Subject: Powered steering wheel unit for automated vehicles

We supply drive components to builders of automated forklifts, pallet movers and platforms. They want a complete steerable drive wheel that they can bolt under a chassis. Please design one for us. We expect to sell 500 a year and want to buy at about 2,400 euros each.

One wheel carries 1,120 kg and may skid sideways with half that load as friction. We need at least 95 m/min, 700 N of continuous pull and 270 N m at the wheel for a few seconds. It must steer 180 degrees each way, on the spot under full load, at 75 degrees a second or better, with at most 10 arcminutes of play. The angle must be known as soon as power returns. Either drive may stall against an obstacle without damage.

The vehicle gives 48 V and is sized for 1,970 W of motor output in all. Brakes and stop circuit are the vehicle's. Our customers use their own drivers, so leave the leads bare at the ends.

The mounting face lies 342 mm above the floor. It takes six M12 screws from above, in two rows of three: the rows are 316 mm apart in the driving direction, the screws 105 mm apart in the row. We cut the chassis opening to your drawing. Please keep the fixed part within 380 x 280 mm, the height within 560 mm above the floor, and everything that steers within 175 mm of the steering axis. Leave 30 mm of ground clearance. The mass limit is 65 kg.

The vehicles work two shifts in dusty halls at up to 40 °C, with stretch film and strapping on the floor. A fitter must be able to change the wheel and either motor with the unit still on the vehicle.

**Design reasoning**

**What the floor does to the unit**

The wheel load is 1,120 x 9.81 = 11 kN. A skid adds 5.5 kN sideways at the floor. The steering bearing's balls end up 308 mm above the floor, so the skid tilts that bearing with 5,500 x 0.308 = about 1,690 N m. At the axle, 115 mm up, it makes 632 N m. These two moments size the structure more than the plain weight does.

To steer on the spot, the tread scrubs. With a friction of 0.5 and a mean lever of a quarter of the 75 mm width, that takes 5,500 x 0.01875 = about 103 N m.

**Keeping the cables out of the steering**

A gearless hub motor is the shortest layout, but it can't give the torque. A 100 x 60 mm stator gives 5 N m, and the wheel needs 700 x 0.115 = 80. Sixteen times that stator's volume is 7.5 litres, and a 230 x 75 wheel holds 3.1.

A motor lying behind the gearbox has the torque, but it is 141 mm long. Starting behind the bevel gear, 100 mm from the steering axis, it would reach 241 mm where 175 are allowed. Its cables would also twist through a full turn.

So the traction motor stands upright on the fixed plate, on the steering axis, and drives down through the steering bearing. The steering motor stands beside it. No cable crosses a moving joint. The cost is a coupling: steering rolls the gearbox round the motor's pinion, and the wheel turns by a twentieth of the steering angle. Half a turn moves the tread 18 mm unless the controller cancels it.

**From 3,000 rpm to the floor**

The wheel is 230 mm across. The gearbox reaches 80 mm below the axle, so a 200 mm wheel would leave only 20 mm of ground clearance; this one leaves 35.

The ratio is 20:1, in two steps. One bevel pair would need 140 teeth against 7, which is 490 mm at module 3.5. A spur pair of 20:80, module 1.5, comes first. It also moves the bevel pinion's shaft 75 mm back, out of the wheel's way. A spiral bevel pair of 7:35 follows. At 90% efficiency the wheel gets 5 x 20 x 0.9 = 90 N m, or 783 N of pull, and 270 N m at three times the motor's rated torque.

These four gears are 16MnCr5, case-hardened. The bevel teeth are ball-milled, crowned and polished, which needs no special gear machine. Their noise and life need a test.

**An axle with almost no overhang**

The housing has a snout that enters the hollow wheel, so the outer bearing starts 4.5 mm from the wheel's middle. Two tapered bearings 32008 stand back to back, with load centres about 45 mm apart. In the worst skid the outer one takes about 13 kN from the weight and 14 kN from the tilt. It bears about 70 kN at rest. The 42CrMo4 axle is 40 mm thick there: 725 N m on 6,280 mm³ gives 115 MPa, against a yield of about 650. Its fatigue at the bearing's shoulder, drawn without a fillet, must be worked out before release.

The wheel core is sand-cast ductile iron. The polyurethane tread is moulded round it, and three grooves in the rim key it.

**One ring to carry and steer**

Two ordinary bearings on a column would have to fit between gearbox and plate. At 25 mm apart, the skid would load each with 1,690 / 0.025 = 68 kN. One row of 45 balls of 10 mm on a 170 mm circle, in four-point contact, spreads that load and leaves the middle open for the motor's shaft. The most loaded ball sees at most about 2.5 kN: 884 N from the tilt, 244 N from the weight and about 610 N from the sideways push, divided by sin 45°. By ISO 76 it bears about 7 kN at rest.

The outer ring turns and carries 119 teeth of module 2. Both rings are 42CrMo4, turned from rolled rings, with hardened and ground tracks.

A 400 W servo drives the ring through a 35:1 planetary reducer and a pinion of 20 teeth, 208:1 in all. At 85% efficiency that gives 225 N m rated and 674 at stall. The stall puts 674 / 5.95 = 113 N m on the reducer's shaft and 6 kN across it. The reducer is chosen for 150 N m and 7 kN.

**A stop that allows the whole half turn**

A fixed 12 mm pin against the 10.5 mm nose of a stop block would end the travel 5.4 degrees short on each side. The block therefore pushes a dog that swings 17 degrees each way between two hardened pins. The steering passes 180 degrees both ways and stops at 182.7. A proximity switch over the block sets the zero, and the servo's multi-turn encoder keeps the angle when power is off.

**Castings, plate and motor body at this price**

Milling the gearbox from solid would waste most of the block, and 500 a year pays for patterns. Housing and gear cover are therefore sand-cast iron; the mass limit allows it. The plate is laser-cut S355, milled to 17 mm.

The traction motor's shaft must reach 89 mm below its mounting face, further than stock motors do. We buy stator and rotor as a kit and build the body from a sawn, ribbed aluminium extrusion between two milled ends. It has no fan to draw in dust.

**Leads, oil and dirt**

The four traction leads leave through one M25 gland. Both encoders, the servo's power and the switch have their own cables. All end without plugs.

Lip seals close the ball race, and a nipple beside the motor greases it. The gearbox holds about 0.9 litres of oil and breathes through a plug on the ring. A steel guard overlaps the axle's flange in front of the axle seal, to keep film and string off it.

**Building it and taking it apart**

The axle goes in from the front, and its inner bearing, shims and bevel gear from behind. The bevel pinion's bearings are set on the bench in a cartridge, which is screwed in before the bevel gear. Gear cover, slewing ring and the plate with the guard of the steering mesh follow, then the reducer with its pinion, the servo and the traction motor. A skirt guides that motor before its pinion touches seal and gear.

In service the wheel comes off with five nuts. Both motors lift out upward. To take the gearbox off the ring, each ring screw is steered under a plugged hole in the plate and undone through it.

**Check against the brief**

- Wheel load and skid: axle, axle bearings and ball race hold at rest, as worked above. The axle's fatigue is open. Housing, screwed joints, tread and the life of all bearings are to be tested.
- Speed: met, 150 rpm x 0.723 m = 108 m/min against 95.
- Continuous pull: 783 N by the motor's rating. The temperature of the fanless motor at 40 °C is to be tested.
- Peak wheel torque: 270 N m at three times the motor's rated torque. That is just what is asked, at an assumed efficiency of 90%. If the measured one is lower, the spur pair needs a larger ratio. The bevel teeth at that torque are to be tested.
- Steering on the spot: met, 225 N m against about 103.
- Steering speed: met, 86 degrees a second against 75.
- Steering range: met, 180 degrees each way.
- Steering play: 4.6 arcminutes from the ring's mesh (0.16 mm at 119 mm) and 2.0 from the reducer make 6.6. Run-out adds to that, so it is to be tested.
- Angle at power-up: met by the multi-turn encoder.
- Stall: the steering reducer stays within its limits. The traction drive, the stop and repeated stalls are to be tested.
- Supply: met, 48 V and 1,570 + 400 = 1,970 W.
- Mounting: met, with the face at 342 mm and the six M12 holes as asked. The reducer's flange reaches 164 mm from the steering axis in the driving direction, between two screws, so the chassis opening needs a notch there.
- Fixed part: met, 340 x 250 mm of 380 x 280, without the loose leads.
- Height: met, 505 mm of 560.
- Steered radius: met, 157 mm of 175.
- Ground clearance: 35 mm against 30 on a new tread, before the tread gives. Give and wear may take 5 mm together; the give under load must be worked out.
- Mass: 58 kg by estimate, to be weighed.
- Dust and film: axle, gearbox and ball race are guarded and sealed, to be tested. Most of the steering teeth lie open and need a cover, which isn't in the model yet.
- Bare leads: met.
- Changing wheel and motors on the vehicle: met for the wheel and the steering motor. The traction motor must rise 95 mm to come out, to 578 mm above the floor. That is 18 over the height limit, so the buyer must confirm that the vehicle leaves this room.
- Price: not costed; quotes must show whether 2,400 euros holds. Iron castings, the laser-cut plate, the extrusion, stock bearings and the bought servo and reducer serve it.

With open steering teeth, the servo could draw a fitter's fingers in between ring and pinion. A milled aluminium guard under the plate therefore fills the gaps on both sides of the pinion, 1 mm off both gears, and its 2 mm floor closes the pinion from below. A pinion as low as the ring would leave only 2 mm above the gearbox that turns below, too little for that floor. So the pinion ends 3 mm higher and meshes over 22 of the ring's 25 mm. At stall, 113 N m on its 20 mm pitch radius is 5.7 kN. Over 22 mm of module 2, with a form factor of 2.8, that is about 360 MPa at the root, which case-hardened teeth bear. The ring's softer teeth see about 280, under half their yield.

The guard doesn't make the steering safe to touch. Above the ring's teeth 14 mm stay open for the stop block, and a fingertip laid there can still be pinched. The block passes 1 mm over the guard and the gearbox's corners 2 mm under it, and either can crush a finger. This hazard stays open: the manual must have the steering's power cut before a hand goes under the plate, and the buyer must be asked for a skirt on the vehicle round the steered parts.

Another point is unsettled with the vehicle. There are no limit switches, so an overrun is caught only by the stop. We must ask the buyer to have travel limits set in the steering driver.

design.py (build123d, millimetres) builds the pieces and their assembly, and ends with product, the parts list, where each made piece names the folder of its shop programs. Its other words: bodies: what moves as one, the first standing still; joins: how the copies of a body hold; joints: a tree, each at 0 in the pose drawn; loose: taken away before the rest moves; stops: copies that meet at the end of a range; couples: gears, screws, belts and cables; followers: pushed along until they touch; cables: drawn only; order: each copy with the way it comes from, and how far; show: about six seconds of the product at work; stands: false if it is held, hung or bolted down; mounted: what a wall, door or bench holds; pushed: stays until it is moved on; part_of: the larger machine; in_place: wound, tied or threaded where it sits; carries: the load of its use; yearly: how many are made in a year; spec: the ratings, loads, sizes and flows of such a product; drives: what moves each axis; tools: tool points with their payload; unit: two parts of one bought reducer or screw. Part 1 of 3:

FILE: design.py
"""AGV steering drive wheel unit: an upright traction motor and a steering servo on a plate, over a toothed slewing ring, a spur and spiral bevel gearbox and one overhung wheel."""
from math import acos, asin, atan, cos, degrees, hypot, log, pi, radians, sin, tan

from build123d import *


# Sections of turned pieces are (diameter, z) round the outline; a third number chamfers that corner, or rounds it if negative.

# ---- Pose and main heights
STEER_POSE, WHEEL_POSE = 3, 8
WHEEL_D, WHEEL_W = 230, 75
AXLE_Z = WHEEL_D / 2
JOINT_Z = 254  # face between gear housing and gear cover
RING_Z = 286  # underside of the ring gear
RACE_Z = 308  # ball centres
PLATE_Z, PLATE_T = 325, 17
DECK_Z = PLATE_Z + PLATE_T

# ---- Threads: pitch, clearance hole, counterbore; cap screws: head diameter, key
PITCH = {3: 0.5, 4: 0.7, 5: 0.8, 6: 1, 8: 1.25, 10: 1.5, 12: 1.75}
TAP_DRILL = {3: 2.5, 4: 3.3, 5: 4.2, 6: 5, 8: 6.8, 10: 8.5, 12: 10.2}
CLEAR = {3: 3.4, 5: 5.5, 6: 6.6, 8: 9, 10: 11}
COUNTERBORE = {3: 6.5, 5: 10, 8: 14}
CAP_HEAD = {3: (5.5, 2.5), 4: (7, 3), 5: (8.5, 4), 6: (10, 5), 8: (13, 6)}
FINE = 1.5  # pitch of glands, plugs and the pinion nut
LEAD_IN = 0.8  # chamfer at the mouth of a bore
DEBURR = 0.5  # chamfer on a cut edge that a hand meets
PILOT_PLAY = 0.08  # in the motor's pilots
PIN_GRIP = 0.02  # dowel reamers are so much under or over size
# Interference of the other press fits; the stator is shrunk in, and its aluminium housing grips it up to 160 C
GUARD_GRIP, DOG_PIN_GRIP, STATOR_GRIP, ROTOR_GRIP, STUD_GRIP, SEAL_GRIP, LAND_GRIP, CUP_GRIP = 0.1, 0.04, 0.16, 0.05, 0.08, 0.2, 0.05, 0.02
CONE_FIT = 0.01  # of each pair of cones one is pressed on, and the other slides, so that the shims behind it can be changed
AXLE_CONE_GRIP = 0.03  # ISO 286 n6: the axle's outer cone turns under the whole wheel load


def polar(radius, angle):
    return radius * cos(radians(angle)), radius * sin(radians(angle))


def circle_of(radius, count, start=0):
    return [polar(radius, start + 360 * k / count) for k in range(count)]


def pinwheel(x, y):
    return [(x, y), (-y, x), (-x, -y), (y, -x)]


def both_sides(*points):
    return [(side * x, y) for x, y in points for side in (1, -1)]


# ---- Gears: module, teeth
STEER_M, STEER_TEETH, RING_TEETH = 2, 20, 119
SPUR_M, MOTOR_TEETH, SPUR_TEETH = 1.5, 20, 80
BEVEL_M, PINION_TEETH, CROWN_TEETH = 3.5, 7, 35
STEER_BACKLASH, SPUR_BACKLASH = 0.08, 0.12  # taken off each gear's teeth; the spur pair meshes across the slewing ring and three pilots
BEVEL_FACE, BEVEL_SPIRAL, BEVEL_PRESSURE, BEVEL_BACKLASH = 17, 30, 20, 0.24
CROWNING, TIP_RELIEF, TIP_ZONE = 0.03, 0.03, 0.4  # taken off each bevel flank at toe and heel, and at the tip over so many modules
CONE_R = BEVEL_M / 2 * hypot(PINION_TEETH, CROWN_TEETH)
# teeth, pitch angle, then addendum, dedendum and tooth thickness in modules, hand
BEVEL_PINION = (PINION_TEETH, atan(PINION_TEETH / CROWN_TEETH), 1.15, 0.55, 2.0, 1)
BEVEL_CROWN = (CROWN_TEETH, atan(CROWN_TEETH / PINION_TEETH), 0.3, 1.4, pi - 2.0, -1)
SHAFT_Y = SPUR_M * (MOTOR_TEETH + SPUR_TEETH) / 2  # bevel pinion shaft behind the steering axis
STEER_ANGLE = 153
STEER_AT = polar(STEER_M * (STEER_TEETH + RING_TEETH) / 2, STEER_ANGLE)
# DIN 6885 keys: width, height, length, depth in the shaft, depth in the hub
SMALL_KEY, SPUR_KEY, AXLE_KEY = (5, 5, 25, 3, 2.3), (6, 6, 20, 3.5, 2.8), (10, 8, 32, 5, 3.3)
SPLINES, SPLINE_ROOT, SPLINE_D, SPLINE_W = 6, 18 - 0.02, 22, 5  # ISO 14 spline of the steering reducer, centred on its minor diameter
SPLINE_SLOT, SPLINE_TOOTH = SPLINE_W + 0.04, SPLINE_W - 0.04  # H11 in the pinion, which is hardened after broaching, on d10 teeth
STEER_GRIP = 0.03  # the pinion is warmed to 160 C and pressed on that diameter, so that it doesn't rock in its splines as the steering reverses
STEER_BORE = SPLINE_ROOT - STEER_GRIP

# ---- Mounting plate (origin: middle of its underside)
PLATE_L, PLATE_W, PLATE_CORNER, EDGE_BREAK = 340, 250, 10, 0.8
PLATE_PLAN = [(x * PLATE_L / 2, y * PLATE_W / 2, PLATE_CORNER) for x, y in pinwheel(1, 1)]
CHASSIS_HOLES = both_sides((158, -105), (158, 0), (158, 105))  # M12; the bolts come from above
CHASSIS_MOUTH = 14
MOTOR_SPIGOT = 110
MOTOR_HOLES = circle_of(145 / 2, 4, 45)  # M8, servo flange 110 on 145
INNER_HOLES = [polar(73, quarter + side * 15) for quarter in range(0, 360, 90) for side in (-1, 1)]
INNER_SINK = 9
GREASE_AT, CLIP_AT = (77, 0), (103, 0)  # both M6; the second is for a cable clip
# Reducer flange 62 square, pilot 60, M5 on a 68 circle; it is turned so that a driver passes the servo, and the reducer lifts out with its pinion
REDUCER_FLANGE, REDUCER_FLANGE_T, REDUCER_SPIGOT, REDUCER_TURN = 62, 6, 60, -30
REDUCER_HOLES = circle_of(68 / 2, 4, REDUCER_TURN + 45)
SERVICE_HOLE, SERVICE_ANGLE = 20, 60  # each screw of the ring gear can be steered under it, to take the gearbox off
RING_SCREWS = 14
STOP_R, STOP_ANGLE = 120, 360 / RING_SCREWS  # the stop dog lies so far round from +x, between two chassis bolts, and the zero switch opposite it
# The dog swings between two pins, so that the stop block passes 180 degrees both ways by the overtravel; its flared tail then lies flat on the block's nose
DOG_R, DOG_SWING, OVERTRAVEL, DOG_ARM, DOG_W, DOG_TAIL, DOG_BOSS, DOG_T = 172, 17, 2.65, 57.5, 7, 13, 11, 11.7
DOG_NECK = DOG_ARM - (DOG_TAIL - DOG_W) / 2 / tan(radians(DOG_SWING + OVERTRAVEL))
DOG_PIVOT, DOG_SHOULDER, DOG_THREAD, DOG_THREAD_L = 12, 12, 10, 16
DOG_PIN, DOG_PIN_L, DOG_PIN_R = 12, 28, 46
DOG_AT, SWITCH_AT, DOG_PIN_TURN = polar(DOG_R, STOP_ANGLE), polar(-STOP_R, STOP_ANGLE), DOG_SWING + degrees(asin((DOG_W + DOG_PIN) / 2 / DOG_PIN_R))
DOG_PINS = [(DOG_AT[0] - x, DOG_AT[1] - y) for x, y in (polar(DOG_PIN_R, STOP_ANGLE + side * DOG_PIN_TURN) for side in (-1, 1))]
SWITCH_D, SWITCH_PITCH = 12, 1

# ---- Slewing ring (origins: each ring's underside)
RACE_D, BALL_D, BALLS = 170, 10, 45
RACE_ARC, RACE_OFFSET = 5.2, 0.13  # gothic arch for four-point contact
SPACER_D, SPACER_RIM, SPACER_WEB = 9.6, 7, 1.7
RING_TIP, RING_FACE, RING_H, RING_BAND, RING_BORE = STEER_M * (RING_TEETH + 2), 25, 34, 224, 172
RING_PILOT, RING_RECESS = 218, 10
RING_BOLT_R, RING_SINK = 101, 10
RING_HOLES = circle_of(RING_BOLT_R, RING_SCREWS, 180 + STOP_ANGLE)  # M8; the first holds the stop block too
SERVICE_AT = polar(RING_BOLT_R, SERVICE_ANGLE)
RING_SECTION = [(RING_PILOT, 0, 0.5), (RING_TIP, 0, 0.5), (RING_TIP, RING_FACE, 0.5), (RING_BAND, RING_FACE), (RING_BAND, RING_H, 1),
                (RING_BORE, RING_H, 1), (RING_BORE, RING_RECESS, 0.5), (RING_PILOT, RING_RECESS)]
INNER_Z = RING_Z + RING_RECESS + 1
INNER_D, INNER_BORE, INNER_H, INNER_RACE = 168, 120, PLATE_Z - INNER_Z, RACE_Z - INNER_Z
LIP_GROOVES, LIP_W, LIP_ROOT = (1.5, 18.5), 2, 164
GUIDE_BORE = 104  # for the traction motor's skirt
INNER_SECTION = [(INNER_BORE, 0, 1), (INNER_D, 0, 0.5), *[p for z in LIP_GROOVES for p in ((INNER_D, z), (LIP_ROOT, z), (LIP_ROOT, z + LIP_W), (INNER_D, z + LIP_W))],
                 (INNER_D, INNER_H, 0.5), (MOTOR_SPIGOT - PILOT_PLAY, INNER_H), (MOTOR_SPIGOT - PILOT_PLAY, INNER_H + 4, 1), (GUIDE_BORE, INNER_H + 4, LEAD_IN), (GUIDE_BORE, 22, 0.5), (INNER_BORE, 22, -1)]
INNER_THREAD = 10.5
PLUG_ANGLE, PLUG_D, PLUG_FROM, PLUG_TO, PLUG_PIN_R, PLUG_PIN = 45, 11, 60.5, 82.8, 70, 4
# No ball bears on the plug: the ring's track is ramped down to the hole from both sides, and the plug's lies lower still
TRACK_RELIEF, PLUG_RELIEF = 0.4, 0.6
PLUG_SECTION = [(0, 0), (PLUG_D - 0.03, 0, 0.5), (PLUG_D - 0.03, PLUG_TO - PLUG_FROM), (0, PLUG_TO - PLUG_FROM)]
GREASE_HOLE, GREASE_PIN = 3, 4  # the grease passes through the hollow pin that clocks the ring under the nipple
BLOCK_Z, BLOCK_T, BLOCK_W, BLOCK_SHOULDER, BLOCK_NOSE, BLOCK_L = RING_Z + 27, 6.5, 22, 10, 10.5, 23.5

# ---- Gear cover (origin: steering axis, on the joint face)
CASE_HALF, CASE_REAR, CASE_CORNER, DRAFT = 78, 150, 48, 1
SHELF_R, SHELF_T, NECK_R, RIB_W, CASE_FRONT = 92, 7, 50, 16, -12
POCKET_BOSS_AT, POCKET_BOSS_R = (50, -20), 14
COVER_DECK, COVER_H = 30, RING_Z + RING_RECESS - JOINT_Z
CHAMBER_R, INPUT_ROOM_R, CHAMBER_H, NUT_ROOM_R, NUT_ROOM_H = 66, 22, 21, 23, 35
INPUT_SEAL, INPUT_SEAT, INPUT_HOLE = (42, 55, 7), 7, 48  # the seal is wide enough for the motor pinion's teeth to pass clear of its lip
FRONT_SCREWS, REAR_SCREWS, CASE_SINK = both_sides((37, -6), (65, 28)), both_sides((52, 130)), 9  # M8
COLUMN_SCREWS, COLUMN_SINK, COLUMN_THREAD = both_sides(polar(122, 55.5)), 8, 15  # M8, down into the column's rear corners, where the wheel load pulls on the joint
DOWELS, DOWEL_D = both_sides((48, 8)), 8
# The gearbox breathes from the dome over the pinion nut, which the whirling oil leaves dry, through an O-ring's chamber and up a riser in the ring gear
VENT_AT, VENT_HOLE, VENT_RING_AT, VENT_RING, VENT_SINK = (0, 95), 5, (0, 98), (12, 2), 1.5
BREATHER_AT, RISER, BREATHER_THREAD = (0, RING_BOLT_R), 4, 8  # M8; it can be steered under the service hole
# The gearbox holds 0.9 l of SAE 80W-90 up to the filler, where both spur gears dip a third of their face
OIL_PLUG, OIL_PLUG_L, OIL_WASHER = 12, 12, (12.2, 17, 1.5)
FILLER_Y, FILLER_Z, FILLER_SPOT = CASE_REAR + 1, 11, 18
RING_THREAD = 13

# ---- Gear housing (origin: where the axle crosses the steering axis)
HOUSING_TOP, BELLY, SUMP = JOINT_Z - AXLE_Z, 122, 130
COLUMN_FRONT, COLUMN_REAR, COLUMN_EDGE, COLUMN_ROOT, COLUMN_CORNER = 42, 107, 5, 5.5, 25
BOTTOM_SLOPE = tan(radians(1.1 * DRAFT))
BELLY_PLAN = [(0, -50, -38), (CASE_HALF, 17, -6), (CASE_HALF, CASE_REAR + 2, -CASE_CORNER), (0, CASE_REAR + 4, -300),
              (-CASE_HALF, CASE_REAR + 2, -CASE_CORNER), (-CASE_HALF, 17, -6)]
FLUTE_Y, FLUTE_W, FLUTE_Z, FLUTE_DEPTH = 74, 20, (20, 118), 2.5
SNOUT_END, SNOUT_D, SNOUT_ROOT, GUARD_SEAT = -8, 100, 104, 94
PAD_D, PAD_FROM, PAD_Y = 160, 92, 110
ROOM_D, ROOM_FRONT, BOSS_D, BOSS_Y = 124, 54, 84, 58
GALLERY_X, GALLERY_Y, GALLERY_Z = (36, 64), (53, 87), 25
OPENING_D, OPENING_DEPTH = 130, 28  # machined past the bevel gear's rim
PAD_HOLE_R = 72.5
PAD_HOLES, PAD_THREAD = circle_of(PAD_HOLE_R, 8, 22.5), 11  # M6
# Tapered roller bearings 32005 and 32008: bore, outside, width, cup width; retaining rings: bore, groove, thickness
SHAFT_BEARING, AXLE_BEARING = (25, 47, 15, 11.5), (40, 68, 19, 14.5)
AXLE_CLIP, SHIM = (68, 71, 2.5), 0.5  # all four shims are graded from 0.2 to 1.2, and drawn at this
AXLE_SEAT, SHAFT_SEAT = AXLE_BEARING[1] - CUP_GRIP, SHAFT_BEARING[1] - CUP_GRIP  # M7
LOWER_CONE, UPPER_CONE, OUTER_CONE, INNER_CONE = 70.5, 124, 4.5, 57  # the cones' back faces
SHAFT_CUPS, AXLE_CUPS = (LOWER_CONE + SHAFT_BEARING[2], UPPER_CONE - SHAFT_BEARING[2]), (OUTER_CONE + AXLE_BEARING[2], INNER_CONE - AXLE_BEARING[2])  # the cups' thick faces
SHAFT_SPAN, AXLE_SPAN = SHAFT_CUPS[1] - SHAFT_CUPS[0], AXLE_CUPS[1] - AXLE_CUPS[0]
# The axle's cups are pressed from either end of one bore against two retaining rings. The seal is wider than the outer cone, which goes in and out with the axle
AXLE_SEAL, SEAL_FLOOR, SEAL_ROOM, SEAT_MOUTH = (70, 85, 8), 0.5, 78, 5.5
AXLE_CLIPS = (AXLE_CUPS[0], AXLE_CUPS[1] - AXLE_CLIP[2])
CLIP_GROOVE = AXLE_CLIP[2] + 0.1
CLIP_GROOVES = (AXLE_CLIPS[0] - 0.1, AXLE_CLIPS[1])
AXLE_BORE = [(0, SNOUT_END), (AXLE_SEAL[1] + 2 * LEAD_IN, SNOUT_END), (AXLE_SEAL[1], SNOUT_END + LEAD_IN), (AXLE_SEAL[1], SEAL_FLOOR), (SEAL_ROOM, SEAL_FLOOR), (SEAL_ROOM, SEAT_MOUTH),
             (AXLE_SEAT + 2 * LEAD_IN, SEAT_MOUTH), (AXLE_SEAT, SEAT_MOUTH + LEAD_IN), (AXLE_SEAT, BOSS_Y - LEAD_IN), (AXLE_SEAT + 2 * LEAD_IN, BOSS_Y), (0, BOSS_Y)]
# The bevel pinion's bearings are preloaded on the bench in a cartridge, which is screwed down on the shim that sets the pinion's depth
CARTRIDGE_D, CARTRIDGE_FOOT, CARTRIDGE_SEAT, CARTRIDGE_FLANGE, CARTRIDGE_T, CARTRIDGE_SHOULDER, SHAFT_HOLE = 55, 73, 127, 76, 4, 41, 44
CARTRIDGE_HOLE_R, CARTRIDGE_THREAD, CARTRIDGE_TOP = 33, 10, CARTRIDGE_SEAT + SHIM + CARTRIDGE_T
CARTRIDGE_HOLES = circle_of(CARTRIDGE_HOLE_R, 4, 45)  # M5
SHAFT_BORE = [(0, ROOM_D / 2 - 6), (SHAFT_HOLE, ROOM_D / 2 - 6), (SHAFT_HOLE, CARTRIDGE_FOOT - 1), (CARTRIDGE_D, CARTRIDGE_FOOT - 1), (CARTRIDGE_D, CARTRIDGE_SEAT - LEAD_IN),
              (CARTRIDGE_D + 2 * LEAD_IN, CARTRIDGE_SEAT), (CARTRIDGE_FLANGE + 2, CARTRIDGE_SEAT), (CARTRIDGE_FLANGE + 2, SUMP), (0, SUMP)]


def tube(bore, outside, length, edge=0.4):
    return [(bore, 0, edge), (outside, 0, edge), (outside, length, edge), (bore, length, edge)]


def on_cone(gear, distance, height):
    """(diameter, z) of a bevel gear's point at that cone distance, so many modules over the pitch cone; the apex is the origin."""
    angle, rise = gear[1], height * BEVEL_M * distance / CONE_R
    return 2 * (distance * sin(angle) + rise * cos(angle)), distance * cos(angle) - rise * sin(angle)


# ---- Gearbox internals
# Each pair of bearings is preloaded by the shim between its cone spacer and its sliding cone; a shim behind the axle's sliding cone sets the bevel gear
SHAFT_SLEEVE, AXLE_SLEEVE, CROWN_HUB_D = (25.2, 30), (40.2, 46), 50
SHAFT_CONE_SPACER, AXLE_CONE_SPACER = tube(*SHAFT_SLEEVE, SHAFT_SPAN - SHIM), tube(*AXLE_SLEEVE, AXLE_SPAN - SHIM)
CARTRIDGE_SECTION = [(SHAFT_SEAT, CARTRIDGE_FOOT, LEAD_IN), (CARTRIDGE_D - 0.02, CARTRIDGE_FOOT, LEAD_IN), (CARTRIDGE_D - 0.02, CARTRIDGE_SEAT + SHIM), (CARTRIDGE_FLANGE, CARTRIDGE_SEAT + SHIM, 0.4),
                     (CARTRIDGE_FLANGE, CARTRIDGE_TOP, 0.4), (SHAFT_SEAT, CARTRIDGE_TOP, LEAD_IN), (SHAFT_SEAT, SHAFT_CUPS[1]), (CARTRIDGE_SHOULDER, SHAFT_CUPS[1], 0.4),
                     (CARTRIDGE_SHOULDER, SHAFT_CUPS[0], 0.4), (SHAFT_SEAT, SHAFT_CUPS[0])]
SHIM_BORE = CARTRIDGE_D + 0.5
ACCESS_HOLES, ACCESS_D = circle_of(CARTRIDGE_HOLE_R, 4, 20), 12  # through the spur gear, to the cartridge's screws
TOE = CONE_R - BEVEL_FACE
SPUR_BORE, SPUR_HUB, SPUR_FROM, SPUR_TO, SPUR_SEAT = 22, 36, 14, 32, 26
SPUR_SECTION = [(SPUR_BORE, 0, 0.5), (SPUR_HUB, 0, 0.5), (SPUR_HUB, SPUR_FROM, -2), (SPUR_M * (SPUR_TEETH + 2), SPUR_FROM, 0.5), (SPUR_M * (SPUR_TEETH + 2), SPUR_TO, 0.5),
                (102, SPUR_TO, 0.5), (102, SPUR_SEAT, -2), (SPUR_BORE, SPUR_SEAT, 0.5)]
NUT_D, NUT_H, NUT_Z = 20, 9.6, UPPER_CONE + SPUR_SEAT
PINION_NECK, PINION_END, SPUR_KEY_Z = 19.5, NUT_Z + 13, UPPER_CONE + 12.5
PINION_TOE_Z, PINION_HEEL_Z = on_cone(BEVEL_PINION, TOE, BEVEL_PINION[2])[1], on_cone(BEVEL_PINION, CONE_R, 0)[1]
PINION_SECTION = [(0, PINION_TOE_Z), on_cone(BEVEL_PINION, TOE, BEVEL_PINION[2]), on_cone(BEVEL_PINION, PINION_HEEL_Z / on_cone(BEVEL_PINION, 1, BEVEL_PINION[2])[1], BEVEL_PINION[2]),
                  (PINION_NECK, PINION_HEEL_Z), (PINION_NECK, LOWER_CONE - 4), (32, LOWER_CONE - 4), (32, LOWER_CONE, 0.3), (SHAFT_BEARING[0] + CONE_FIT, LOWER_CONE),
                  (SHAFT_BEARING[0] + CONE_FIT, SHAFT_CUPS[0]), (SHAFT_BEARING[0] - CONE_FIT, SHAFT_CUPS[0] + 1), (SHAFT_BEARING[0] - CONE_FIT, UPPER_CONE - 1, 0.5),
                  (SPUR_BORE - 0.02, UPPER_CONE - 1), (SPUR_BORE - 0.02, NUT_Z - 2, 0.5), (17.6, NUT_Z - 2), (17.6, NUT_Z + 1), (NUT_D, NUT_Z + 1), (NUT_D, PINION_END, 1.2), (0, PINION_END)]
CROWN_BORE, CROWN_HUB, CROWN_WEB, CROWN_SEAT, CROWN_BACK = 32, INNER_CONE + SHIM - SHAFT_Y, 15, 19, 25
CROWN_RECESS = CROWN_HUB + 2  # the cone's seat runs on into the hub, and centres the shim
CROWN_SECTION = [(AXLE_SLEEVE[0], CROWN_HUB), (CROWN_HUB_D, CROWN_HUB, 0.5), (CROWN_HUB_D, CROWN_WEB, -2), (on_cone(BEVEL_CROWN, TOE, BEVEL_CROWN[2])[0], CROWN_WEB, -2), on_cone(BEVEL_CROWN, TOE, BEVEL_CROWN[2]),
                 on_cone(BEVEL_CROWN, CONE_R, BEVEL_CROWN[2]), (on_cone(BEVEL_CROWN, CONE_R, BEVEL_CROWN[2])[0], CROWN_BACK, 2), (48, CROWN_BACK, 0.5), (48, CROWN_SEAT), (CROWN_BORE, CROWN_SEAT, 0.5),
                 (CROWN_BORE, CROWN_RECESS, 0.5), (AXLE_SLEEVE[0], CROWN_RECESS)]
CLAMP_T, CLAMP_HOLES, CLAMP_THREAD = 6, circle_of(8.5, 3, 60), 15.5  # M8
CLAMP_SECTION = [(0, 0), (44, 0, 0.5), (44, CLAMP_T, 0.5), (0, CLAMP_T)]
LID_FLANGE, LID_H, LID_SPIGOT, LID_FLOOR = 8, 12, 7, 1
ORING, ORING_GROOVE = (126, 2.5), (-5.2, -1.9)
DRAIN_AT, LID_JACKS = (0, 51), circle_of(PAD_HOLE_R, 2)  # two of the cover's M6 screws push it off its O-ring
LID_SECTION = [(0, LID_FLOOR), (118, LID_FLOOR, -2), (118, -LID_SPIGOT, 0.5), (OPENING_D - 0.05, -LID_SPIGOT, 0.6), (OPENING_D - 0.05, ORING_GROOVE[0]), (ORING[0], ORING_GROOVE[0]),
               (ORING[0], ORING_GROOVE[1]), (OPENING_D - 0.05, ORING_GROOVE[1]), (OPENING_D - 0.05, 0), (PAD_D, 0, 0.5), (PAD_D, LID_FLANGE, 1), (128, LID_FLANGE), (120, LID_H), (0, LID_H)]
GUARD_SECTION = [(GUARD_SEAT, 0, 0.5), (GUARD_SEAT, SNOUT_END - 0.5), (92, SNOUT_END - 0.5), (92, -22, 0.4), (102, -22, 0.4), (102, 0, 1)]
MOTOR_PINION_Z, MOTOR_PINION_FACE, MOTOR_PINION_H, MOTOR_PINION_BORE = 252, 20, 46, 15
MOTOR_PINION_SECTION = [(MOTOR_PINION_BORE, 0, 0.5), (SPUR_M * (MOTOR_TEETH + 2), 0, 0.8), (SPUR_M * (MOTOR_TEETH + 2), MOTOR_PINION_FACE), (25, MOTOR_PINION_FACE), (25, 38),
                        (INPUT_SEAL[0], 38, 1.5), (INPUT_SEAL[0], MOTOR_PINION_H, 0.5), (MOTOR_PINION_BORE, MOTOR_PINION_H, 0.5)]
REDUCER_NOSE, REDUCER_COLLAR, REDUCER_END = -18, -30, -46  # from the reducer's flange; its 25 mm journal runs right down to the pinion
STEER_Z = RING_Z + 3  # the pinion's underside leaves room for the mesh guard's floor
STEER_FACE, STEER_SINK, END_WASHER_D = DECK_Z + REDUCER_COLLAR - STEER_Z, DECK_Z + REDUCER_END - 1 - STEER_Z, 24
STEER_PINION_SECTION = [(END_WASHER_D + 1, 0, 0.5), (STEER_M * (STEER_TEETH + 2), 0, 0.8), (STEER_M * (STEER_TEETH + 2), STEER_FACE, 0.5), (STEER_BORE, STEER_FACE, 0.5),
                        (STEER_BORE, STEER_SINK), (END_WASHER_D + 1, STEER_SINK)]
# The mesh guard fills the gaps beside the steering pinion (origin: on the pinion's axis, level with the ring gear's underside; x runs away from the steering axis)
MESH_H, MESH_FLOOR, MESH_TOP, MESH_SINK, MESH_THREAD = PLATE_Z - RING_Z, 2, DECK_Z + REDUCER_COLLAR - RING_Z, 9, 11.5
MESH_PLAN = [(-30, -52), (8, -52, -8), (36, -22, -8), (36, 22, -8), (8, 52, -8), (-30, 52)]
MESH_HOLES = [(0, 44), (0, -44)]  # M5, from below
MESH_TAPS = [(STEER_AT[0] + x, STEER_AT[1] + y) for x, y in (polar(reach, STEER_ANGLE + 90) for _, reach in MESH_HOLES)]
PINION_ROOM_D, NOSE_ROOM_D, RING_ROOM_D, BLOCK_ROOM_D = STEER_M * (STEER_TEETH + 2) + 2, REDUCER_SPIGOT + 2, RING_TIP + 2, 2 * (RING_BOLT_R + BLOCK_L) + 3
MESH_PINION_ROOM = [(0, MESH_FLOOR), (PINION_ROOM_D, MESH_FLOOR), (PINION_ROOM_D, MESH_TOP), (NOSE_ROOM_D, MESH_TOP), (NOSE_ROOM_D, MESH_H + 1), (0, MESH_H + 1)]
MESH_RING_ROOM = [(0, -1), (RING_ROOM_D, -1), (RING_ROOM_D, MESH_TOP), (BLOCK_ROOM_D, MESH_TOP), (BLOCK_ROOM_D, MESH_H + 1), (0, MESH_H + 1)]
WASHER_T = 5
END_WASHER_SECTION = [(CLEAR[5], 0), (END_WASHER_D, 0, 0.4), (END_WASHER_D, WASHER_T, 0.5), (11.2, WASHER_T), (CLEAR[5], WASHER_T - 2.85)]

# ---- Wheel and axle (origin: the wheel's middle; z runs along the axle toward the gearbox)
CORE_D, WHEEL_PILOT, SEAT_D, SEAT_Z, CROWN_Z, WEB_Z = 196, 40, 96, -38.5, -42, -26.5
STUD_R, STUDS, STUD_D, FLANGE_T = 34, 5, 10, 12
STUD_HOLES = circle_of(STUD_R, STUDS)
JACK_HOLES = [polar(STUD_R - 1, -angle) for angle in (36, 180, 252)]  # M8
JACK_MOUTH = 9.5
CORE_FRONT = [(WHEEL_PILOT, SEAT_Z, 1.5), (SEAT_D, SEAT_Z, -1), (SEAT_D, CROWN_Z, 0.8), (113, CROWN_Z), (165, -33.5, -3), (188, -WHEEL_W / 2), (CORE_D, -WHEEL_W / 2)]
CORE_BACK = [(CORE_D, WHEEL_W / 2), (177, WHEEL_W / 2), (172, -22, -8), (104, WEB_Z), (WHEEL_PILOT, WEB_Z, 1)]
BOND_GROOVES, BOND_W, BOND_D = (-18, 0, 18), 6, CORE_D - 3  # they key the tread to the rim
RIM = [p for z in BOND_GROOVES for p in ((CORE_D, z - BOND_W / 2), (BOND_D, z - BOND_W / 2), (BOND_D, z + BOND_W / 2), (CORE_D, z + BOND_W / 2))]
CORE_SECTION = CORE_FRONT + RIM + CORE_BACK
SEAM = 0.3  # depth of the seam round the middle of the tread
TREAD_SECTION = [(CORE_D, -WHEEL_W / 2), (WHEEL_D, -WHEEL_W / 2, -4), (WHEEL_D, -2 * SEAM), (WHEEL_D - 2 * SEAM, 0), (WHEEL_D, 2 * SEAM), (WHEEL_D, WHEEL_W / 2, -4), (CORE_D, WHEEL_W / 2), *RIM[::-1]]
AXLE_NOSE, AXLE_END, AXLE_KEY_Z, NOSE_HOLE, NOSE_MOUTH = -37, SHAFT_Y + CROWN_SEAT - 1, 75.5, 6, 8
# The seal runs on a hardened ring, which is pressed on after the studs
LAND_BORE, LAND_Y, LAND_W, SEAT_END = 48, -9, 12.5, INNER_CONE + SHIM + 1
LAND_SECTION = [(LAND_BORE, 0, 0.5), (AXLE_SEAL[0], 0, 0.5), (AXLE_SEAL[0], LAND_W, 1.5), (LAND_BORE, LAND_W, 0.5)]
AXLE_SECTION = [(0, AXLE_NOSE), (WHEEL_PILOT - 0.04, AXLE_NOSE, 0.8), (WHEEL_PILOT - 0.04, WEB_Z), (90, WEB_Z, 0.5), (90, WEB_Z + FLANGE_T, 0.5), (51, WEB_Z + FLANGE_T, -1), (51, LAND_Y),
                (LAND_BORE + LAND_GRIP, LAND_Y), (LAND_BORE + LAND_GRIP, OUTER_CONE, 0.8), (AXLE_BEARING[0] + AXLE_CONE_GRIP, OUTER_CONE), (AXLE_BEARING[0] + AXLE_CONE_GRIP, AXLE_CUPS[0]),
                (AXLE_BEARING[0] - CONE_FIT, AXLE_CUPS[0] + 1), (AXLE_BEARING[0] - CONE_FIT, SEAT_END, 0.5), (CROWN_BORE - 0.02, SEAT_END), (CROWN_BORE - 0.02, AXLE_END, 0.8), (0, AXLE_END)]

# ---- Traction motor (origins: flange and shaft on the mounting face, the others on their undersides)
MOTOR_W, MOTOR_FLAT, MOTOR_NOTCH, MOTOR_CORNER = 120, 73, 46, 4
MOTOR_FLANGE_T, MOTOR_BODY_H, SHIELD_T = 11, 100, 12
BODY_Z, SHIELD_Z = MOTOR_FLANGE_T, MOTOR_FLANGE_T + MOTOR_BODY_H
CAP_Z = SHIELD_Z + SHIELD_T
GROOVES, CORNER_GROOVES, GROOVE_PITCH, GROOVE_W, GROOVE_DEPTH = 14, 2, 4.8, 2.6, 2
STATOR_D, STATOR_STEP, STATOR_SEAT, STACK, WINDING_END, ROTOR_D, ROTOR_BORE = 100, 98, 12, 60, 8, 56, 28
MOTOR_BORE_SECTION = [(0, 0), (STATOR_STEP, 0), (STATOR_STEP, STATOR_SEAT), (STATOR_D, STATOR_SEAT), (STATOR_D, MOTOR_BODY_H - LEAD_IN), (STATOR_D + 2 * LEAD_IN, MOTOR_BODY_H), (0, MOTOR_BODY_H)]
TIE_HOLES, TIE_SINK, TIE_PORT = pinwheel(51, 29.5), 9, 5.8  # M5; the ports in the housing stay as extruded, and are ISO 273 coarse
FRONT_BEARING, REAR_BEARING = (25, 52, 15, 33.6), (17, 40, 12, 24.4)  # 6205 and 6203: bore, outside, width, inner ring's outside
FRONT_SEAT, NOSE_Z, REGISTER = -16, -20, 3
# The flange's skirt guides the motor through plate and inner ring, before its pinion reaches the seal and the spur gear
SKIRT_D, SKIRT_BORE, SKIRT_Z, SKIRT_LEAD = GUIDE_BORE - 0.3, 94, -42, 3
FRONT_CLIP, FRONT_CLIP_Z = (52, 55, 2), FRONT_SEAT + FRONT_BEARING[2]
REAR_SEAT, REAR_BOSS_D, REAR_BOSS_Z, WAVE_GAP = 7, 50, -6, 1
WAVE_BORE, WAVE_D, WAVE_T, WAVE_FREE, WAVES, WAVE_BITE = 30, 39, 0.5, 2, 3, 0.1  # the wave spring preloads both bearings
WINDING_ROOM_H, EARTH_AT, LUG_T, LUG_L, LUG_BARREL = 4, (33, -8), 1.2, 19, 7.2  # the earth lead's M4 lug lies under the shield
REAR_BEARING_Z = SHIELD_Z + REAR_SEAT - WAVE_GAP - REAR_BEARING[2]
FLANGE_SECTION = [(42, NOSE_Z), (SKIRT_BORE, NOSE_Z), (SKIRT_BORE, SKIRT_Z), (SKIRT_D, SKIRT_Z, SKIRT_LEAD), (SKIRT_D, -4), (MOTOR_SPIGOT - PILOT_PLAY, -4, 0.5), (MOTOR_SPIGOT - PILOT_PLAY, 0),
                  (MOTOR_SPIGOT - PILOT_PLAY, BODY_Z), (STATOR_STEP - PILOT_PLAY, BODY_Z),
                  (STATOR_STEP - PILOT_PLAY, BODY_Z + REGISTER, 0.5), (90, BODY_Z + REGISTER), (90, 6), (FRONT_BEARING[1], 6, 0.5), (FRONT_BEARING[1], FRONT_SEAT), (42, FRONT_SEAT)]
SHIELD_SECTION = [(REAR_BEARING[1], REAR_BOSS_Z, 0.5), (REAR_BOSS_D, REAR_BOSS_Z), (REAR_BOSS_D, WINDING_ROOM_H), (92, WINDING_ROOM_H), (92, -REGISTER), (STATOR_D - PILOT_PLAY, -REGISTER, 0.5), (STATOR_D - PILOT_PLAY, 0),
                  (MOTOR_SPIGOT, 0), (MOTOR_SPIGOT, SHIELD_T), (20, SHIELD_T), (20, REAR_SEAT), (REAR_BEARING[1], REAR_SEAT)]
POWER_GLAND, POWER_GLAND_Z, GLAND_BAND = 25, 84, 32  # the gland seats on a band of the rear face that has no grooves
LEAD_D, LEAD_PITCH, INSERT_HOLE = 5.5, 3.5, 6  # the four traction leads, each in its hole of the gland's insert
SHAFT_TIP, SHAFT_TOP = MOTOR_PINION_Z + 1 - DECK_Z, CAP_Z + 1
# The encoder's magnet is magnetised across; an aluminium holder keeps it off the steel shaft, which would short its field
MAGNET, MAGNET_SINK, HOLDER_D, HOLDER_H, HOLDER_STEM, GLUE_GAP = (6, 2.5), 2, 10, 5.5, 6, 0.05
HOLDER_SECTION = [(0, 0.5 - HOLDER_STEM), (MAGNET[0], 0.5 - HOLDER_STEM, 0.4), (MAGNET[0], 0), (HOLDER_D, 0), (HOLDER_D, HOLDER_H), (MAGNET[0] + GLUE_GAP, HOLDER_H),
                  (MAGNET[0] + GLUE_GAP, HOLDER_H - MAGNET_SINK), (0, HOLDER_H - MAGNET_SINK)]
SHAFT_COLLAR, STACK_Z = MOTOR_PINION_Z + MOTOR_PINION_H - DECK_Z, BODY_Z + STATOR_SEAT
MOTOR_KEY_Z, END_THREAD = SHAFT_COLLAR - 16, 11.5
MOTOR_SHAFT_SECTION = [(0, SHAFT_TIP), (MOTOR_PINION_BORE - 0.02, SHAFT_TIP, 0.5), (MOTOR_PINION_BORE - 0.02, SHAFT_COLLAR), (24, SHAFT_COLLAR, 0.5), (24, FRONT_SEAT - 1), (25.01, FRONT_SEAT),
                       (25.01, FRONT_SEAT + FRONT_BEARING[2]), (32, FRONT_SEAT + FRONT_BEARING[2], 0.5), (32, STACK_Z, 0.5), (ROTOR_BORE + ROTOR_GRIP, STACK_Z), (ROTOR_BORE + ROTOR_GRIP, STACK_Z + STACK, 0.8),
                       (22, STACK_Z + STACK), (22, REAR_BEARING_Z, 0.5), (17.01, REAR_BEARING_Z), (17.01, REAR_BEARING_Z + REAR_BEARING[2], 0.5), (12, REAR_BEARING_Z + REAR_BEARING[2]),
                       (12, SHAFT_TOP, 0.5), (MAGNET[0] + GLUE_GAP, SHAFT_TOP), (MAGNET[0] + GLUE_GAP, SHAFT_TOP - HOLDER_STEM), (0, SHAFT_TOP - HOLDER_STEM)]
CAP_W, CAP_H, CAP_NOTCH, CAP_NOTCH_R, CAP_DISC, CAP_ROOM, CAP_ROOM_H = 73, 18, 25, 5, 46, 62, 15.5
CAP_HOLES, CAP_SINK, CAP_RECESS, CAP_EDGE = pinwheel(19, -32), 4, 8, 2
STRIP_W, STRIP_DEPTH, STRIP_R = 10, 0.8, 3  # a sunk strip runs down from each screw of a cap
PRY_X, PRY_W, PRY_H, PRY_DEPTH = -19, 5, 1.5, 3  # notch to lever a cap off
SIGNAL_GLAND, SIGNAL_GLAND_Z, SENSOR_AT, SENSOR_HOLE = 12, 9, (-28, 0), 4
BOARD_D, BOARD_T, BOARD_HOLES, BOARD_HOLE, BOARD_POST = 48, 1.6, circle_of(16, 3, -90), 3.2, 10

# ---- Steering servo and reducer (origin: on the plate, on their axis)
SERVO_W, SERVO_Z, SERVO_FLANGE, SERVO_H, SERVO_CAP, SERVO_SPIGOT = 60, 79, 6, 66, 18, 50
SERVO_HOLES, SERVO_CAP_HOLES = circle_of(35, 4, 45), pinwheel(14, -25.5)  # 60 frame: M5 on a 70 circle
SERVO_POWER_Z, SERVO_SIGNAL_Z, SERVO_PRY_X = 50, 10, -15
REDUCER_D, REDUCER_H, ADAPTER_NECK = 56, 49, 11
COLLAR_SCREW, COLLAR_HOLE = (-10.5, -3, 67.5), 8  # the head of the screw that clamps the servo's shaft, and the plugged way to it
PLANET_M, ANNULUS_TEETH = 0.6, 72
INPUT_STAGE, OUTPUT_STAGE = (12, 30, 39.5, 7), (18, 27, 24.5, 10)  # sun teeth, planet teeth, underside, face
OUTPUT_CONES, OUTPUT_THREAD = (-14, 20), 13  # back faces of two 32005, back to back

# ---- Packing cradle: it chocks the wheel in the crate, and is no stand
TIMBER_W, TIMBER_H = 45, 24
BATTEN_X, CRADLE_FRONT, CRADLE_REAR, SLAT_L = 93, -128, 98, 256
SLAT_X = -6
# The housing's flat bottom rests on both ledges of the saddle's notch, so that the unit can't roll about its axle; the middle is relieved for the cover pad
SADDLE_L, SADDLE_NOTCH, SADDLE_RELIEF = 2 * BATTEN_X + TIMBER_W, 156, 100
NAILS, NAIL = [(-9, -6), (8, 10), (8, -12)], (2, 40)


# ======== Sketch helpers

def path(points):
    """A closed outline as (start, middle of an arc or None, end) pieces, with its corners chamfered or rounded."""
    ends = []
    for before, here, after in zip(points[-1:] + points[:-1], points, points[1:] + points[:1]):
        p, size = Vector(*here[:2]), here[2] if len(here) > 2 else 0
        u, v = (Vector(*before[:2]) - p).normalized(), (Vector(*after[:2]) - p).normalized()
        half = radians(u.get_angle(v)) / 2
        back = size if size >= 0 else -size / tan(half)
        ends.append((p + u * back, p - (u + v).normalized() * size * (1 / sin(half) - 1) if size < 0 else None, p + v * back))
    pieces = [piece for corner, following in zip(ends, ends[1:] + ends[:1]) for piece in (corner, (corner[2], None, following[0]))]
    return [piece for piece in pieces if (piece[0] - piece[2]).length > 1e-6]


def outline(points):
    face = Face(Wire([Edge.make_line(a, b) if middle is None else Edge.make_three_point_arc(a, middle, b) for a, middle, b in path(points)]))
    return face if face.normal_at().Z > 0 else -face


def radii(section):
    return [(d / 2, *rest) for d, *rest in section]


def half_section(section):
    return Plane.XZ * outline(radii(section))


def turned(section):
    with BuildPart() as piece:
        revolve(half_section(section), Axis.Z)
    return piece.part


def disc(d, low, high):
    return turned([(0, low), (d, low), (d, high), (0, high)])


def drill_depth(d, thread):
    return thread + 3 * PITCH[d]


def tapped(d, thread):
    """A blind tapped hole, down from z = 0."""
    core, deep = TAP_DRILL[d], drill_depth(d, thread)
    return turned([(0, 0), (d, 0), (d, -thread), (core, -thread), (core, -deep), (0, -deep - 0.18 * core)])


def mouth(d):
    """The broken edge of a hole that runs down from z = 0."""
    return turned([(0, 0), (d + 2 * DEBURR, 0), (d - 2 * DEBURR, -2 * DEBURR), (0, -2 * DEBURR)])


def keyseat(key, shaft_d, z):
    """The pocket for a round-ended key, on the +x side of a shaft."""
    with BuildPart() as seat:
        with BuildSketch(Plane.YZ.offset(shaft_d / 2 - key[3])):
            with Locations((0, z)):
                SlotOverall(key[2], key[0], rotation=90)
        extrude(amount=key[1])
    return seat.part


def keyway(key, bore):
    return outline([(0, -key[0] / 2), (bore / 2 + key[4], -key[0] / 2), (bore / 2 + key[4], key[0] / 2), (0, key[0] / 2)])


def splines(width, tip_play=0):
    """The spline's teeth or slots, from the axis out."""
    with BuildSketch() as teeth:
        with PolarLocations(SPLINE_D / 4, SPLINES):
            Rectangle(SPLINE_D / 2, width)
        Circle(SPLINE_D / 2 - tip_play, mode=Mode.INTERSECT)
    return teeth.sketch


def involute(module, teeth, backlash, addendum=1.05, dedendum=1.25, pressure=20):
    """A spur gear's outline, with a tooth on +x."""
    pitch, alpha = module * teeth / 2, radians(pressure)
    base, root, tip = pitch * cos(alpha), pitch - dedendum * module, pitch + addendum * module
    half = lambda r: degrees((pi * module / 2 - backlash) / (2 * pitch) + tan(alpha) - alpha - tan(a := acos(min(base / r, 1))) + a)
    start, arcs = max(root, base), 1 if teeth > 40 else 2
    steps = [start + (tip - start) * k / (2 * arcs) for k in range(2 * arcs + 1)]
    edges = []
    for k in range(teeth):
        middle = 360 * k / teeth
        for side in (-1, 1):
            flank = [polar(r, middle + side * half(r)) for r in steps]
            edges += [Edge.make_three_point_arc(*flank[i:i + 3]) for i in range(0, 2 * arcs, 2)]
            if root < base:
                edges.append(Edge.make_line(polar(root, middle + side * half(root)), flank[0]))
        edges += [Edge.make_line(polar(tip, middle - half(tip)), polar(tip, middle + half(tip))),
                  Edge.make_line(polar(root, middle + half(root)), polar(root, middle + 360 / teeth - half(root)))]
    return Face(Wire(edges))


def tooth_gaps(module, teeth, backlash, z):
    """All that a hob takes off a blank, as a sketch at height z."""
    return Plane.XY.offset(z) * Face(Wire.make_circle(module * (teeth / 2 + 2)), [involute(module, teeth, backlash).outer_wire()])


def bevel_point(gear, distance, height, side):
    """A point of the tooth gap that lies on +x at mid face: spherical involute on a logarithmic spiral, crowned. side: -1 and 1 are the flanks, 0 the middle."""
    teeth, cone, addendum, _, thickness, hand = gear
    base = asin(sin(cone) * cos(atan(tan(radians(BEVEL_PRESSURE)) / cos(radians(BEVEL_SPIRAL)))))
    roll = lambda a: acos(cos(a) / cos(base)) / sin(base) - acos(tan(base) / tan(a)) if a > base else 0
    lean = cone + atan(height * BEVEL_M / CONE_R)
    eased = CROWNING * ((distance - CONE_R) / (BEVEL_FACE / 2) + 1) ** 2 + TIP_RELIEF * max(1 + (height - addendum) / TIP_ZONE, 0) ** 2
    gap = (pi - thickness + BEVEL_BACKLASH / 2 / BEVEL_M) / teeth - roll(cone) + roll(lean) + eased / (distance * sin(lean))
    turn = side * gap + hand * tan(radians(BEVEL_SPIRAL)) * log(distance / (CONE_R - BEVEL_FACE / 2)) / sin(cone)
    return Vector(sin(lean) * cos(turn), sin(lean) * sin(turn), cos(lean)) * distance


ROOT_ROUND = 0.3  # height of the root in modules; it is round for a ball mill, and the flanks are vibro-polished, where a gear maker generates and laps the pair


def bevel_gap(gear):
    """One tooth gap, lofted from the toe to the heel."""
    top, root = gear[2] + 0.15, -gear[3]
    heights = [root + ROOT_ROUND + (top - root - ROOT_ROUND) * k / 5 for k in range(6)]
    sections, flank = [], lambda points: Edge.make_spline(points, parameters=list(range(len(points))))
    for k in range(9):
        distance = TOE - 3 + (BEVEL_FACE + 7) * k / 8
        left, right = ([bevel_point(gear, distance, h, side) for h in heights] for side in (-1, 1))
        sections.append(Wire([flank(left[::-1]), Edge.make_three_point_arc(left[0], bevel_point(gear, distance, root, 0), right[0]), flank(right),
                              Edge.make_three_point_arc(right[-1], bevel_point(gear, distance, top + 0.2, 0), left[-1])]))
    return Solid.make_loft(sections)


def raceway(z):
    """The ball track's section at height z: four arcs that touch a ball at 45 degrees."""
    with BuildSketch(Plane.XZ) as track:
        for k, (x, y) in enumerate(pinwheel(RACE_OFFSET, RACE_OFFSET)):
            with Locations((RACE_D / 2 + x, z + y)):
                Circle(RACE_ARC, mode=Mode.INTERSECT if k else Mode.ADD)
    return track.sketch


def ball_way(sunk):
    """A straight way for the balls along the track at +x, so much nearer the axis."""
    return Pos(RACE_D / 2 - sunk, 0, 0) * Rot(90, 0, 0) * disc(BALL_D, -1.5 * BALL_D, 1.5 * BALL_D)


def notched_square(width, notch, radius, edge):
    """A servo's outline: a square with a rounded groove down each corner for the mounting screws."""
    h = width / 2
    return [(*p, size) for corner in zip(pinwheel(h, notch), pinwheel(notch, notch), pinwheel(notch, h)) for p, size in zip(corner, (-edge, -radius, -edge))]


def square(width, corner):
    return [(*p, corner) for p in pinwheel(width / 2, width / 2)]


def along_y(y, x=0, z=0):
    """A frame whose z runs along +y."""
    return Pos(x, y, z) * Rot(-90, 0, 0)


# ======== Plate and slewing ring

REDUCER_TAPS = [(STEER_AT[0] + x, STEER_AT[1] + y) for x, y in REDUCER_HOLES]
# The holes whose mouths lie open, by diameter: under the plate, and on top of it
LOWER_MOUTHS = {12: [*CHASSIS_HOLES, SWITCH_AT], 6: [CLIP_AT], 5: REDUCER_TAPS, SERVICE_HOLE: [SERVICE_AT]}
UPPER_MOUTHS = {COUNTERBORE[8]: INNER_HOLES, DOG_THREAD: [DOG_AT], 6: [CLIP_AT]}


def make_mounting_plate():
    with BuildPart() as plate:
        extrude(outline(PLATE_PLAN), PLATE_T)
        chamfer(plate.edges().filter_by(Plane.XY), EDGE_BREAK)
        with Locations((0, 0, PLATE_T)):
            Hole(MOTOR_SPIGOT / 2)
            for places, d in ((MOTOR_HOLES, 8), ([GREASE_AT, CLIP_AT], 6), ([SWITCH_AT], SWITCH_D), ([SERVICE_AT], SERVICE_HOLE), ([DOG_AT], DOG_THREAD), (DOG_PINS, DOG_PIN - DOG_PIN_GRIP)):
                with Locations(*places):
                    Hole(d / 2)
            with Locations(*CHASSIS_HOLES):
                CounterSinkHole(12 / 2, CHASSIS_MOUTH / 2, counter_sink_angle=90)
            with Locations(*INNER_HOLES):
                CounterBoreHole(CLEAR[8] / 2, COUNTERBORE[8] / 2, INNER_SINK)
            with Locations(STEER_AT):
                Hole(REDUCER_SPIGOT / 2)
                with Locations(*REDUCER_HOLES):
                    Hole(5 / 2)
        chamfer([e for e in plate.edges().filter_by(GeomType.CIRCLE) if e.radius == REDUCER_SPIGOT / 2], DEBURR)
        chamfer([e for e in plate.edges().filter_by(GeomType.CIRCLE) if e.radius == MOTOR_SPIGOT / 2], EDGE_BREAK)
        for mouths, face in ((LOWER_MOUTHS, Rot(180, 0, 0)), (UPPER_MOUTHS, Pos(0, 0, PLATE_T))):
            for d, places in mouths.items():
                with Locations(*[Pos(x, y) * face for x, y in places]):
                    add(mouth(d), mode=Mode.SUBTRACT)
        with Locations(*[Pos(x, y) * Rot(180, 0, 0) for x, y in MESH_TAPS]):
            add(tapped(5, MESH_THREAD), mode=Mode.SUBTRACT)
    return plate.part


def make_ring_gear():
    with BuildPart() as ring:
        revolve(half_section(RING_SECTION), Axis.Z)
        revolve(raceway(RACE_Z - RING_Z), Axis.Z, mode=Mode.SUBTRACT)
        with Locations((0, 0, RING_H)):
            with Locations(RING_HOLES[0]):
                Hole(CLEAR[8] / 2)
            with Locations(*RING_HOLES[1:]):
                CounterBoreHole(CLEAR[8] / 2, COUNTERBORE[8] / 2, RING_SINK)
            with Locations(BREATHER_AT):
                Hole(RISER / 2)
                add(tapped(8, BREATHER_THREAD), mode=Mode.SUBTRACT)
        with BuildSketch(Plane.XY.offset(BLOCK_Z - RING_Z)):  # seat of the stop block
            SlotCenterPoint(SWITCH_AT, RING_HOLES[0], BLOCK_W)
        extrude(amount=RING_H, mode=Mode.SUBTRACT)
        extrude(tooth_gaps(STEER_M, RING_TEETH, STEER_BACKLASH, 0), RING_FACE, mode=Mode.SUBTRACT)
    return ring.part

def make_inner_ring():
    with BuildPart() as ring:
        revolve(half_section(INNER_SECTION), Axis.Z)
        revolve(raceway(INNER_RACE), Axis.Z, mode=Mode.SUBTRACT)
        with Locations((0, 0, INNER_H)):
            with Locations(*INNER_HOLES):
                add(tapped(8, INNER_THREAD), mode=Mode.SUBTRACT)
            with Locations(polar(PLUG_PIN_R, PLUG_ANGLE)):
                Hole(PLUG_PIN / 2)
        with Locations(GREASE_AT):
            add(disc(GREASE_PIN, INNER_RACE - 2, INNER_H), mode=Mode.SUBTRACT)
        for angle, d, start in ((PLUG_ANGLE, PLUG_D, INNER_BORE / 2 - 2), (0, GREASE_HOLE, GREASE_AT[0])):
            with Locations(Pos(0, 0, INNER_RACE) * Rot(0, 0, angle) * Rot(0, 90, 0)):
                add(disc(d, start, INNER_D / 2), mode=Mode.SUBTRACT)
        with Locations(Pos(0, 0, INNER_RACE) * Rot(0, 0, PLUG_ANGLE)):
            add(ball_way(TRACK_RELIEF), mode=Mode.SUBTRACT)
    return ring.part


def make_loading_plug():
    with BuildPart() as plug:
        revolve(half_section(PLUG_SECTION), Axis.Z)
        with Locations(Pos(0, 0, -PLUG_FROM) * Rot(0, -90, 0)):
            add(ball_way(PLUG_RELIEF), mode=Mode.SUBTRACT)
        with Locations((0, 0, PLUG_PIN_R - PLUG_FROM)):
            Cylinder(PLUG_PIN / 2, 2 * PLUG_D, rotation=(0, 90, 0), mode=Mode.SUBTRACT)
    return plug.part


BLOCK_HALF = (BLOCK_W - 0.16) / 2
BLOCK_PLAN = [(-BLOCK_HALF, -BLOCK_HALF, -BLOCK_HALF), (BLOCK_SHOULDER, -BLOCK_HALF, -1), (BLOCK_SHOULDER, -BLOCK_NOSE / 2, -4.5), (BLOCK_L, -BLOCK_NOSE / 2, -1.5),
              (BLOCK_L, BLOCK_NOSE / 2, -1.5), (BLOCK_SHOULDER, BLOCK_NOSE / 2, -4.5), (BLOCK_SHOULDER, BLOCK_HALF, -1), (-BLOCK_HALF, BLOCK_HALF, -BLOCK_HALF)]
BLOCK_SINK = 17.92  # for an ISO 10642 M8 head


def make_stop_block():
    with BuildPart() as block:
        extrude(outline(BLOCK_PLAN), BLOCK_T)
        with Locations((0, 0, BLOCK_T)):
            CounterSinkHole(CLEAR[8] / 2, BLOCK_SINK / 2, counter_sink_angle=90)
    return block.part


def make_stop_dog():
    with BuildPart() as dog:
        with BuildSketch() as plan:
            Circle(DOG_BOSS)
            flank = [(0, DOG_W / 2, 0), (-DOG_NECK, DOG_W / 2, -4.5), (-DOG_ARM, DOG_TAIL / 2, -1.5)]
            add(outline(flank + [(x, -y, corner) for x, y, corner in flank[::-1]]))
            fillet([v for v in plan.vertices() if -DOG_BOSS < v.X < -DOG_BOSS / 2 and abs(v.Y) > 1], 4.5)
        extrude(amount=DOG_T)
        Hole(DOG_PIVOT / 2)
    return dog.part


def make_mesh_guard():
    with BuildPart() as guard:
        extrude(outline(MESH_PLAN), MESH_H)
        chamfer(guard.edges().group_by(Axis.Z)[0], DEBURR)
        add(turned(MESH_PINION_ROOM), mode=Mode.SUBTRACT)
        with Locations((-hypot(*STEER_AT), 0)):
            add(turned(MESH_RING_ROOM), mode=Mode.SUBTRACT)
        with Locations(*[Pos(x, y) * Rot(180, 0, 0) for x, y in MESH_HOLES]):
            CounterBoreHole(CLEAR[5] / 2, COUNTERBORE[5] / 2, MESH_SINK)
    return guard.part


# ======== Gearbox

def cover_pocket():
    """The open pocket between the gear cover's shelf and its flange, on the +x side."""
    with BuildPart() as pocket:
        with BuildSketch(Plane.XY.offset(SHELF_T)) as plan:
            with Locations((RIB_W / 2, CASE_FRONT)):
                Rectangle(RING_PILOT / 2 + 10, RING_PILOT / 2 + 10, align=(Align.MIN, Align.MAX))
            Circle(NECK_R, mode=Mode.SUBTRACT)
            with Locations(POCKET_BOSS_AT):
                Circle(POCKET_BOSS_R, mode=Mode.SUBTRACT)
            fillet(plan.vertices().sort_by_distance((0, 0, 0))[:3], 6)
        extrude(amount=COVER_DECK - SHELF_T)
        levels = pocket.edges().group_by(Axis.Z)
        fillet([e for e in levels[0] + levels[-1] if e.center().X < RING_PILOT / 2 and e.center().Y > -RING_PILOT / 2], 4)
    return pocket.part


def gear_chamber(z):
    """Plan of the room round the motor pinion and the spur gear."""
    with BuildSketch(Plane.XY.offset(z)) as plan:
        Circle(INPUT_ROOM_R)
        with Locations((0, SHAFT_Y)):
            Circle(CHAMBER_R)
        fillet([v for v in plan.vertices() if 0 < v.Y < SHAFT_Y / 2], 6)
    return plan.sketch


def cover_body(under=0):
    """The gear cover's outside below its flange; under: stock on the joint face."""
    with BuildPart() as body:
        with BuildSketch(Plane.XY.offset(COVER_DECK)) as plan:
            Circle(SHELF_R)
            add(outline([(-CASE_HALF, 0), (CASE_HALF, 0), (CASE_HALF, CASE_REAR + 3, -CASE_CORNER), (-CASE_HALF, CASE_REAR + 3, -CASE_CORNER)]))
            Rectangle(2 * CASE_HALF, 3 * CASE_REAR, mode=Mode.INTERSECT)
        extrude(amount=-COVER_DECK - under, taper=1.2 * DRAFT)
        cove = [(CASE_HALF - 1, COVER_DECK), (CASE_HALF + 3.5, COVER_DECK), (CASE_HALF - 1, COVER_DECK - 4.5)]  # under the flange
        for side in (1, -1):
            extrude(Plane.XZ.offset(-CASE_FRONT) * outline([(side * x, z) for x, z in cove]), CASE_FRONT - 70)
    return body.part


def cover_rooms(under=0):
    with BuildPart() as rooms:
        extrude(gear_chamber(-under), CHAMBER_H + under, taper=2 * DRAFT)
        fillet(rooms.edges().group_by(Axis.Z)[-1], 3)
        with Locations((0, SHAFT_Y)):
            add(turned([(0, 0), (2 * NUT_ROOM_R + 4, 0), (2 * NUT_ROOM_R, NUT_ROOM_H, -3), (0, NUT_ROOM_H)]))
    return rooms.part


COVER_FLANGE = [(0, COVER_DECK), (RING_PILOT - 0.06, COVER_DECK), (RING_PILOT - 0.06, COVER_H, LEAD_IN), (0, COVER_H)]
DECK_FREE, FLANGE_FREE = 86, 35  # the deck's edge lies free behind this y, and the flange's in front of this angle from x
REAR_DECK = [(-CASE_HALF, DECK_FREE), (CASE_HALF, DECK_FREE), (CASE_HALF, CASE_REAR + 3, -CASE_CORNER), (-CASE_HALF, CASE_REAR + 3, -CASE_CORNER)]


def cover_edge_breaks():
    """What the chamfer mill takes off the deck's edge and the flange's lower edge; it stops short of where they cross."""
    wedge = lambda x, way: Plane.XZ * outline([(x - DEBURR, COVER_DECK), (x + DEBURR, COVER_DECK), (x + DEBURR, COVER_DECK + 2 * way * DEBURR)])
    with BuildPart() as breaks:
        sweep(Pos(0, DECK_FREE) * wedge(CASE_HALF, -1), Pos(0, 0, COVER_DECK) * Wire([e for e in outline(REAR_DECK).edges() if e.center().Y > DECK_FREE + 1]))
        revolve(Rot(0, 0, FLANGE_FREE) * wedge(COVER_FLANGE[1][0] / 2, 1), -Axis.Z, 180 + 2 * FLANGE_FREE)
    return breaks.part
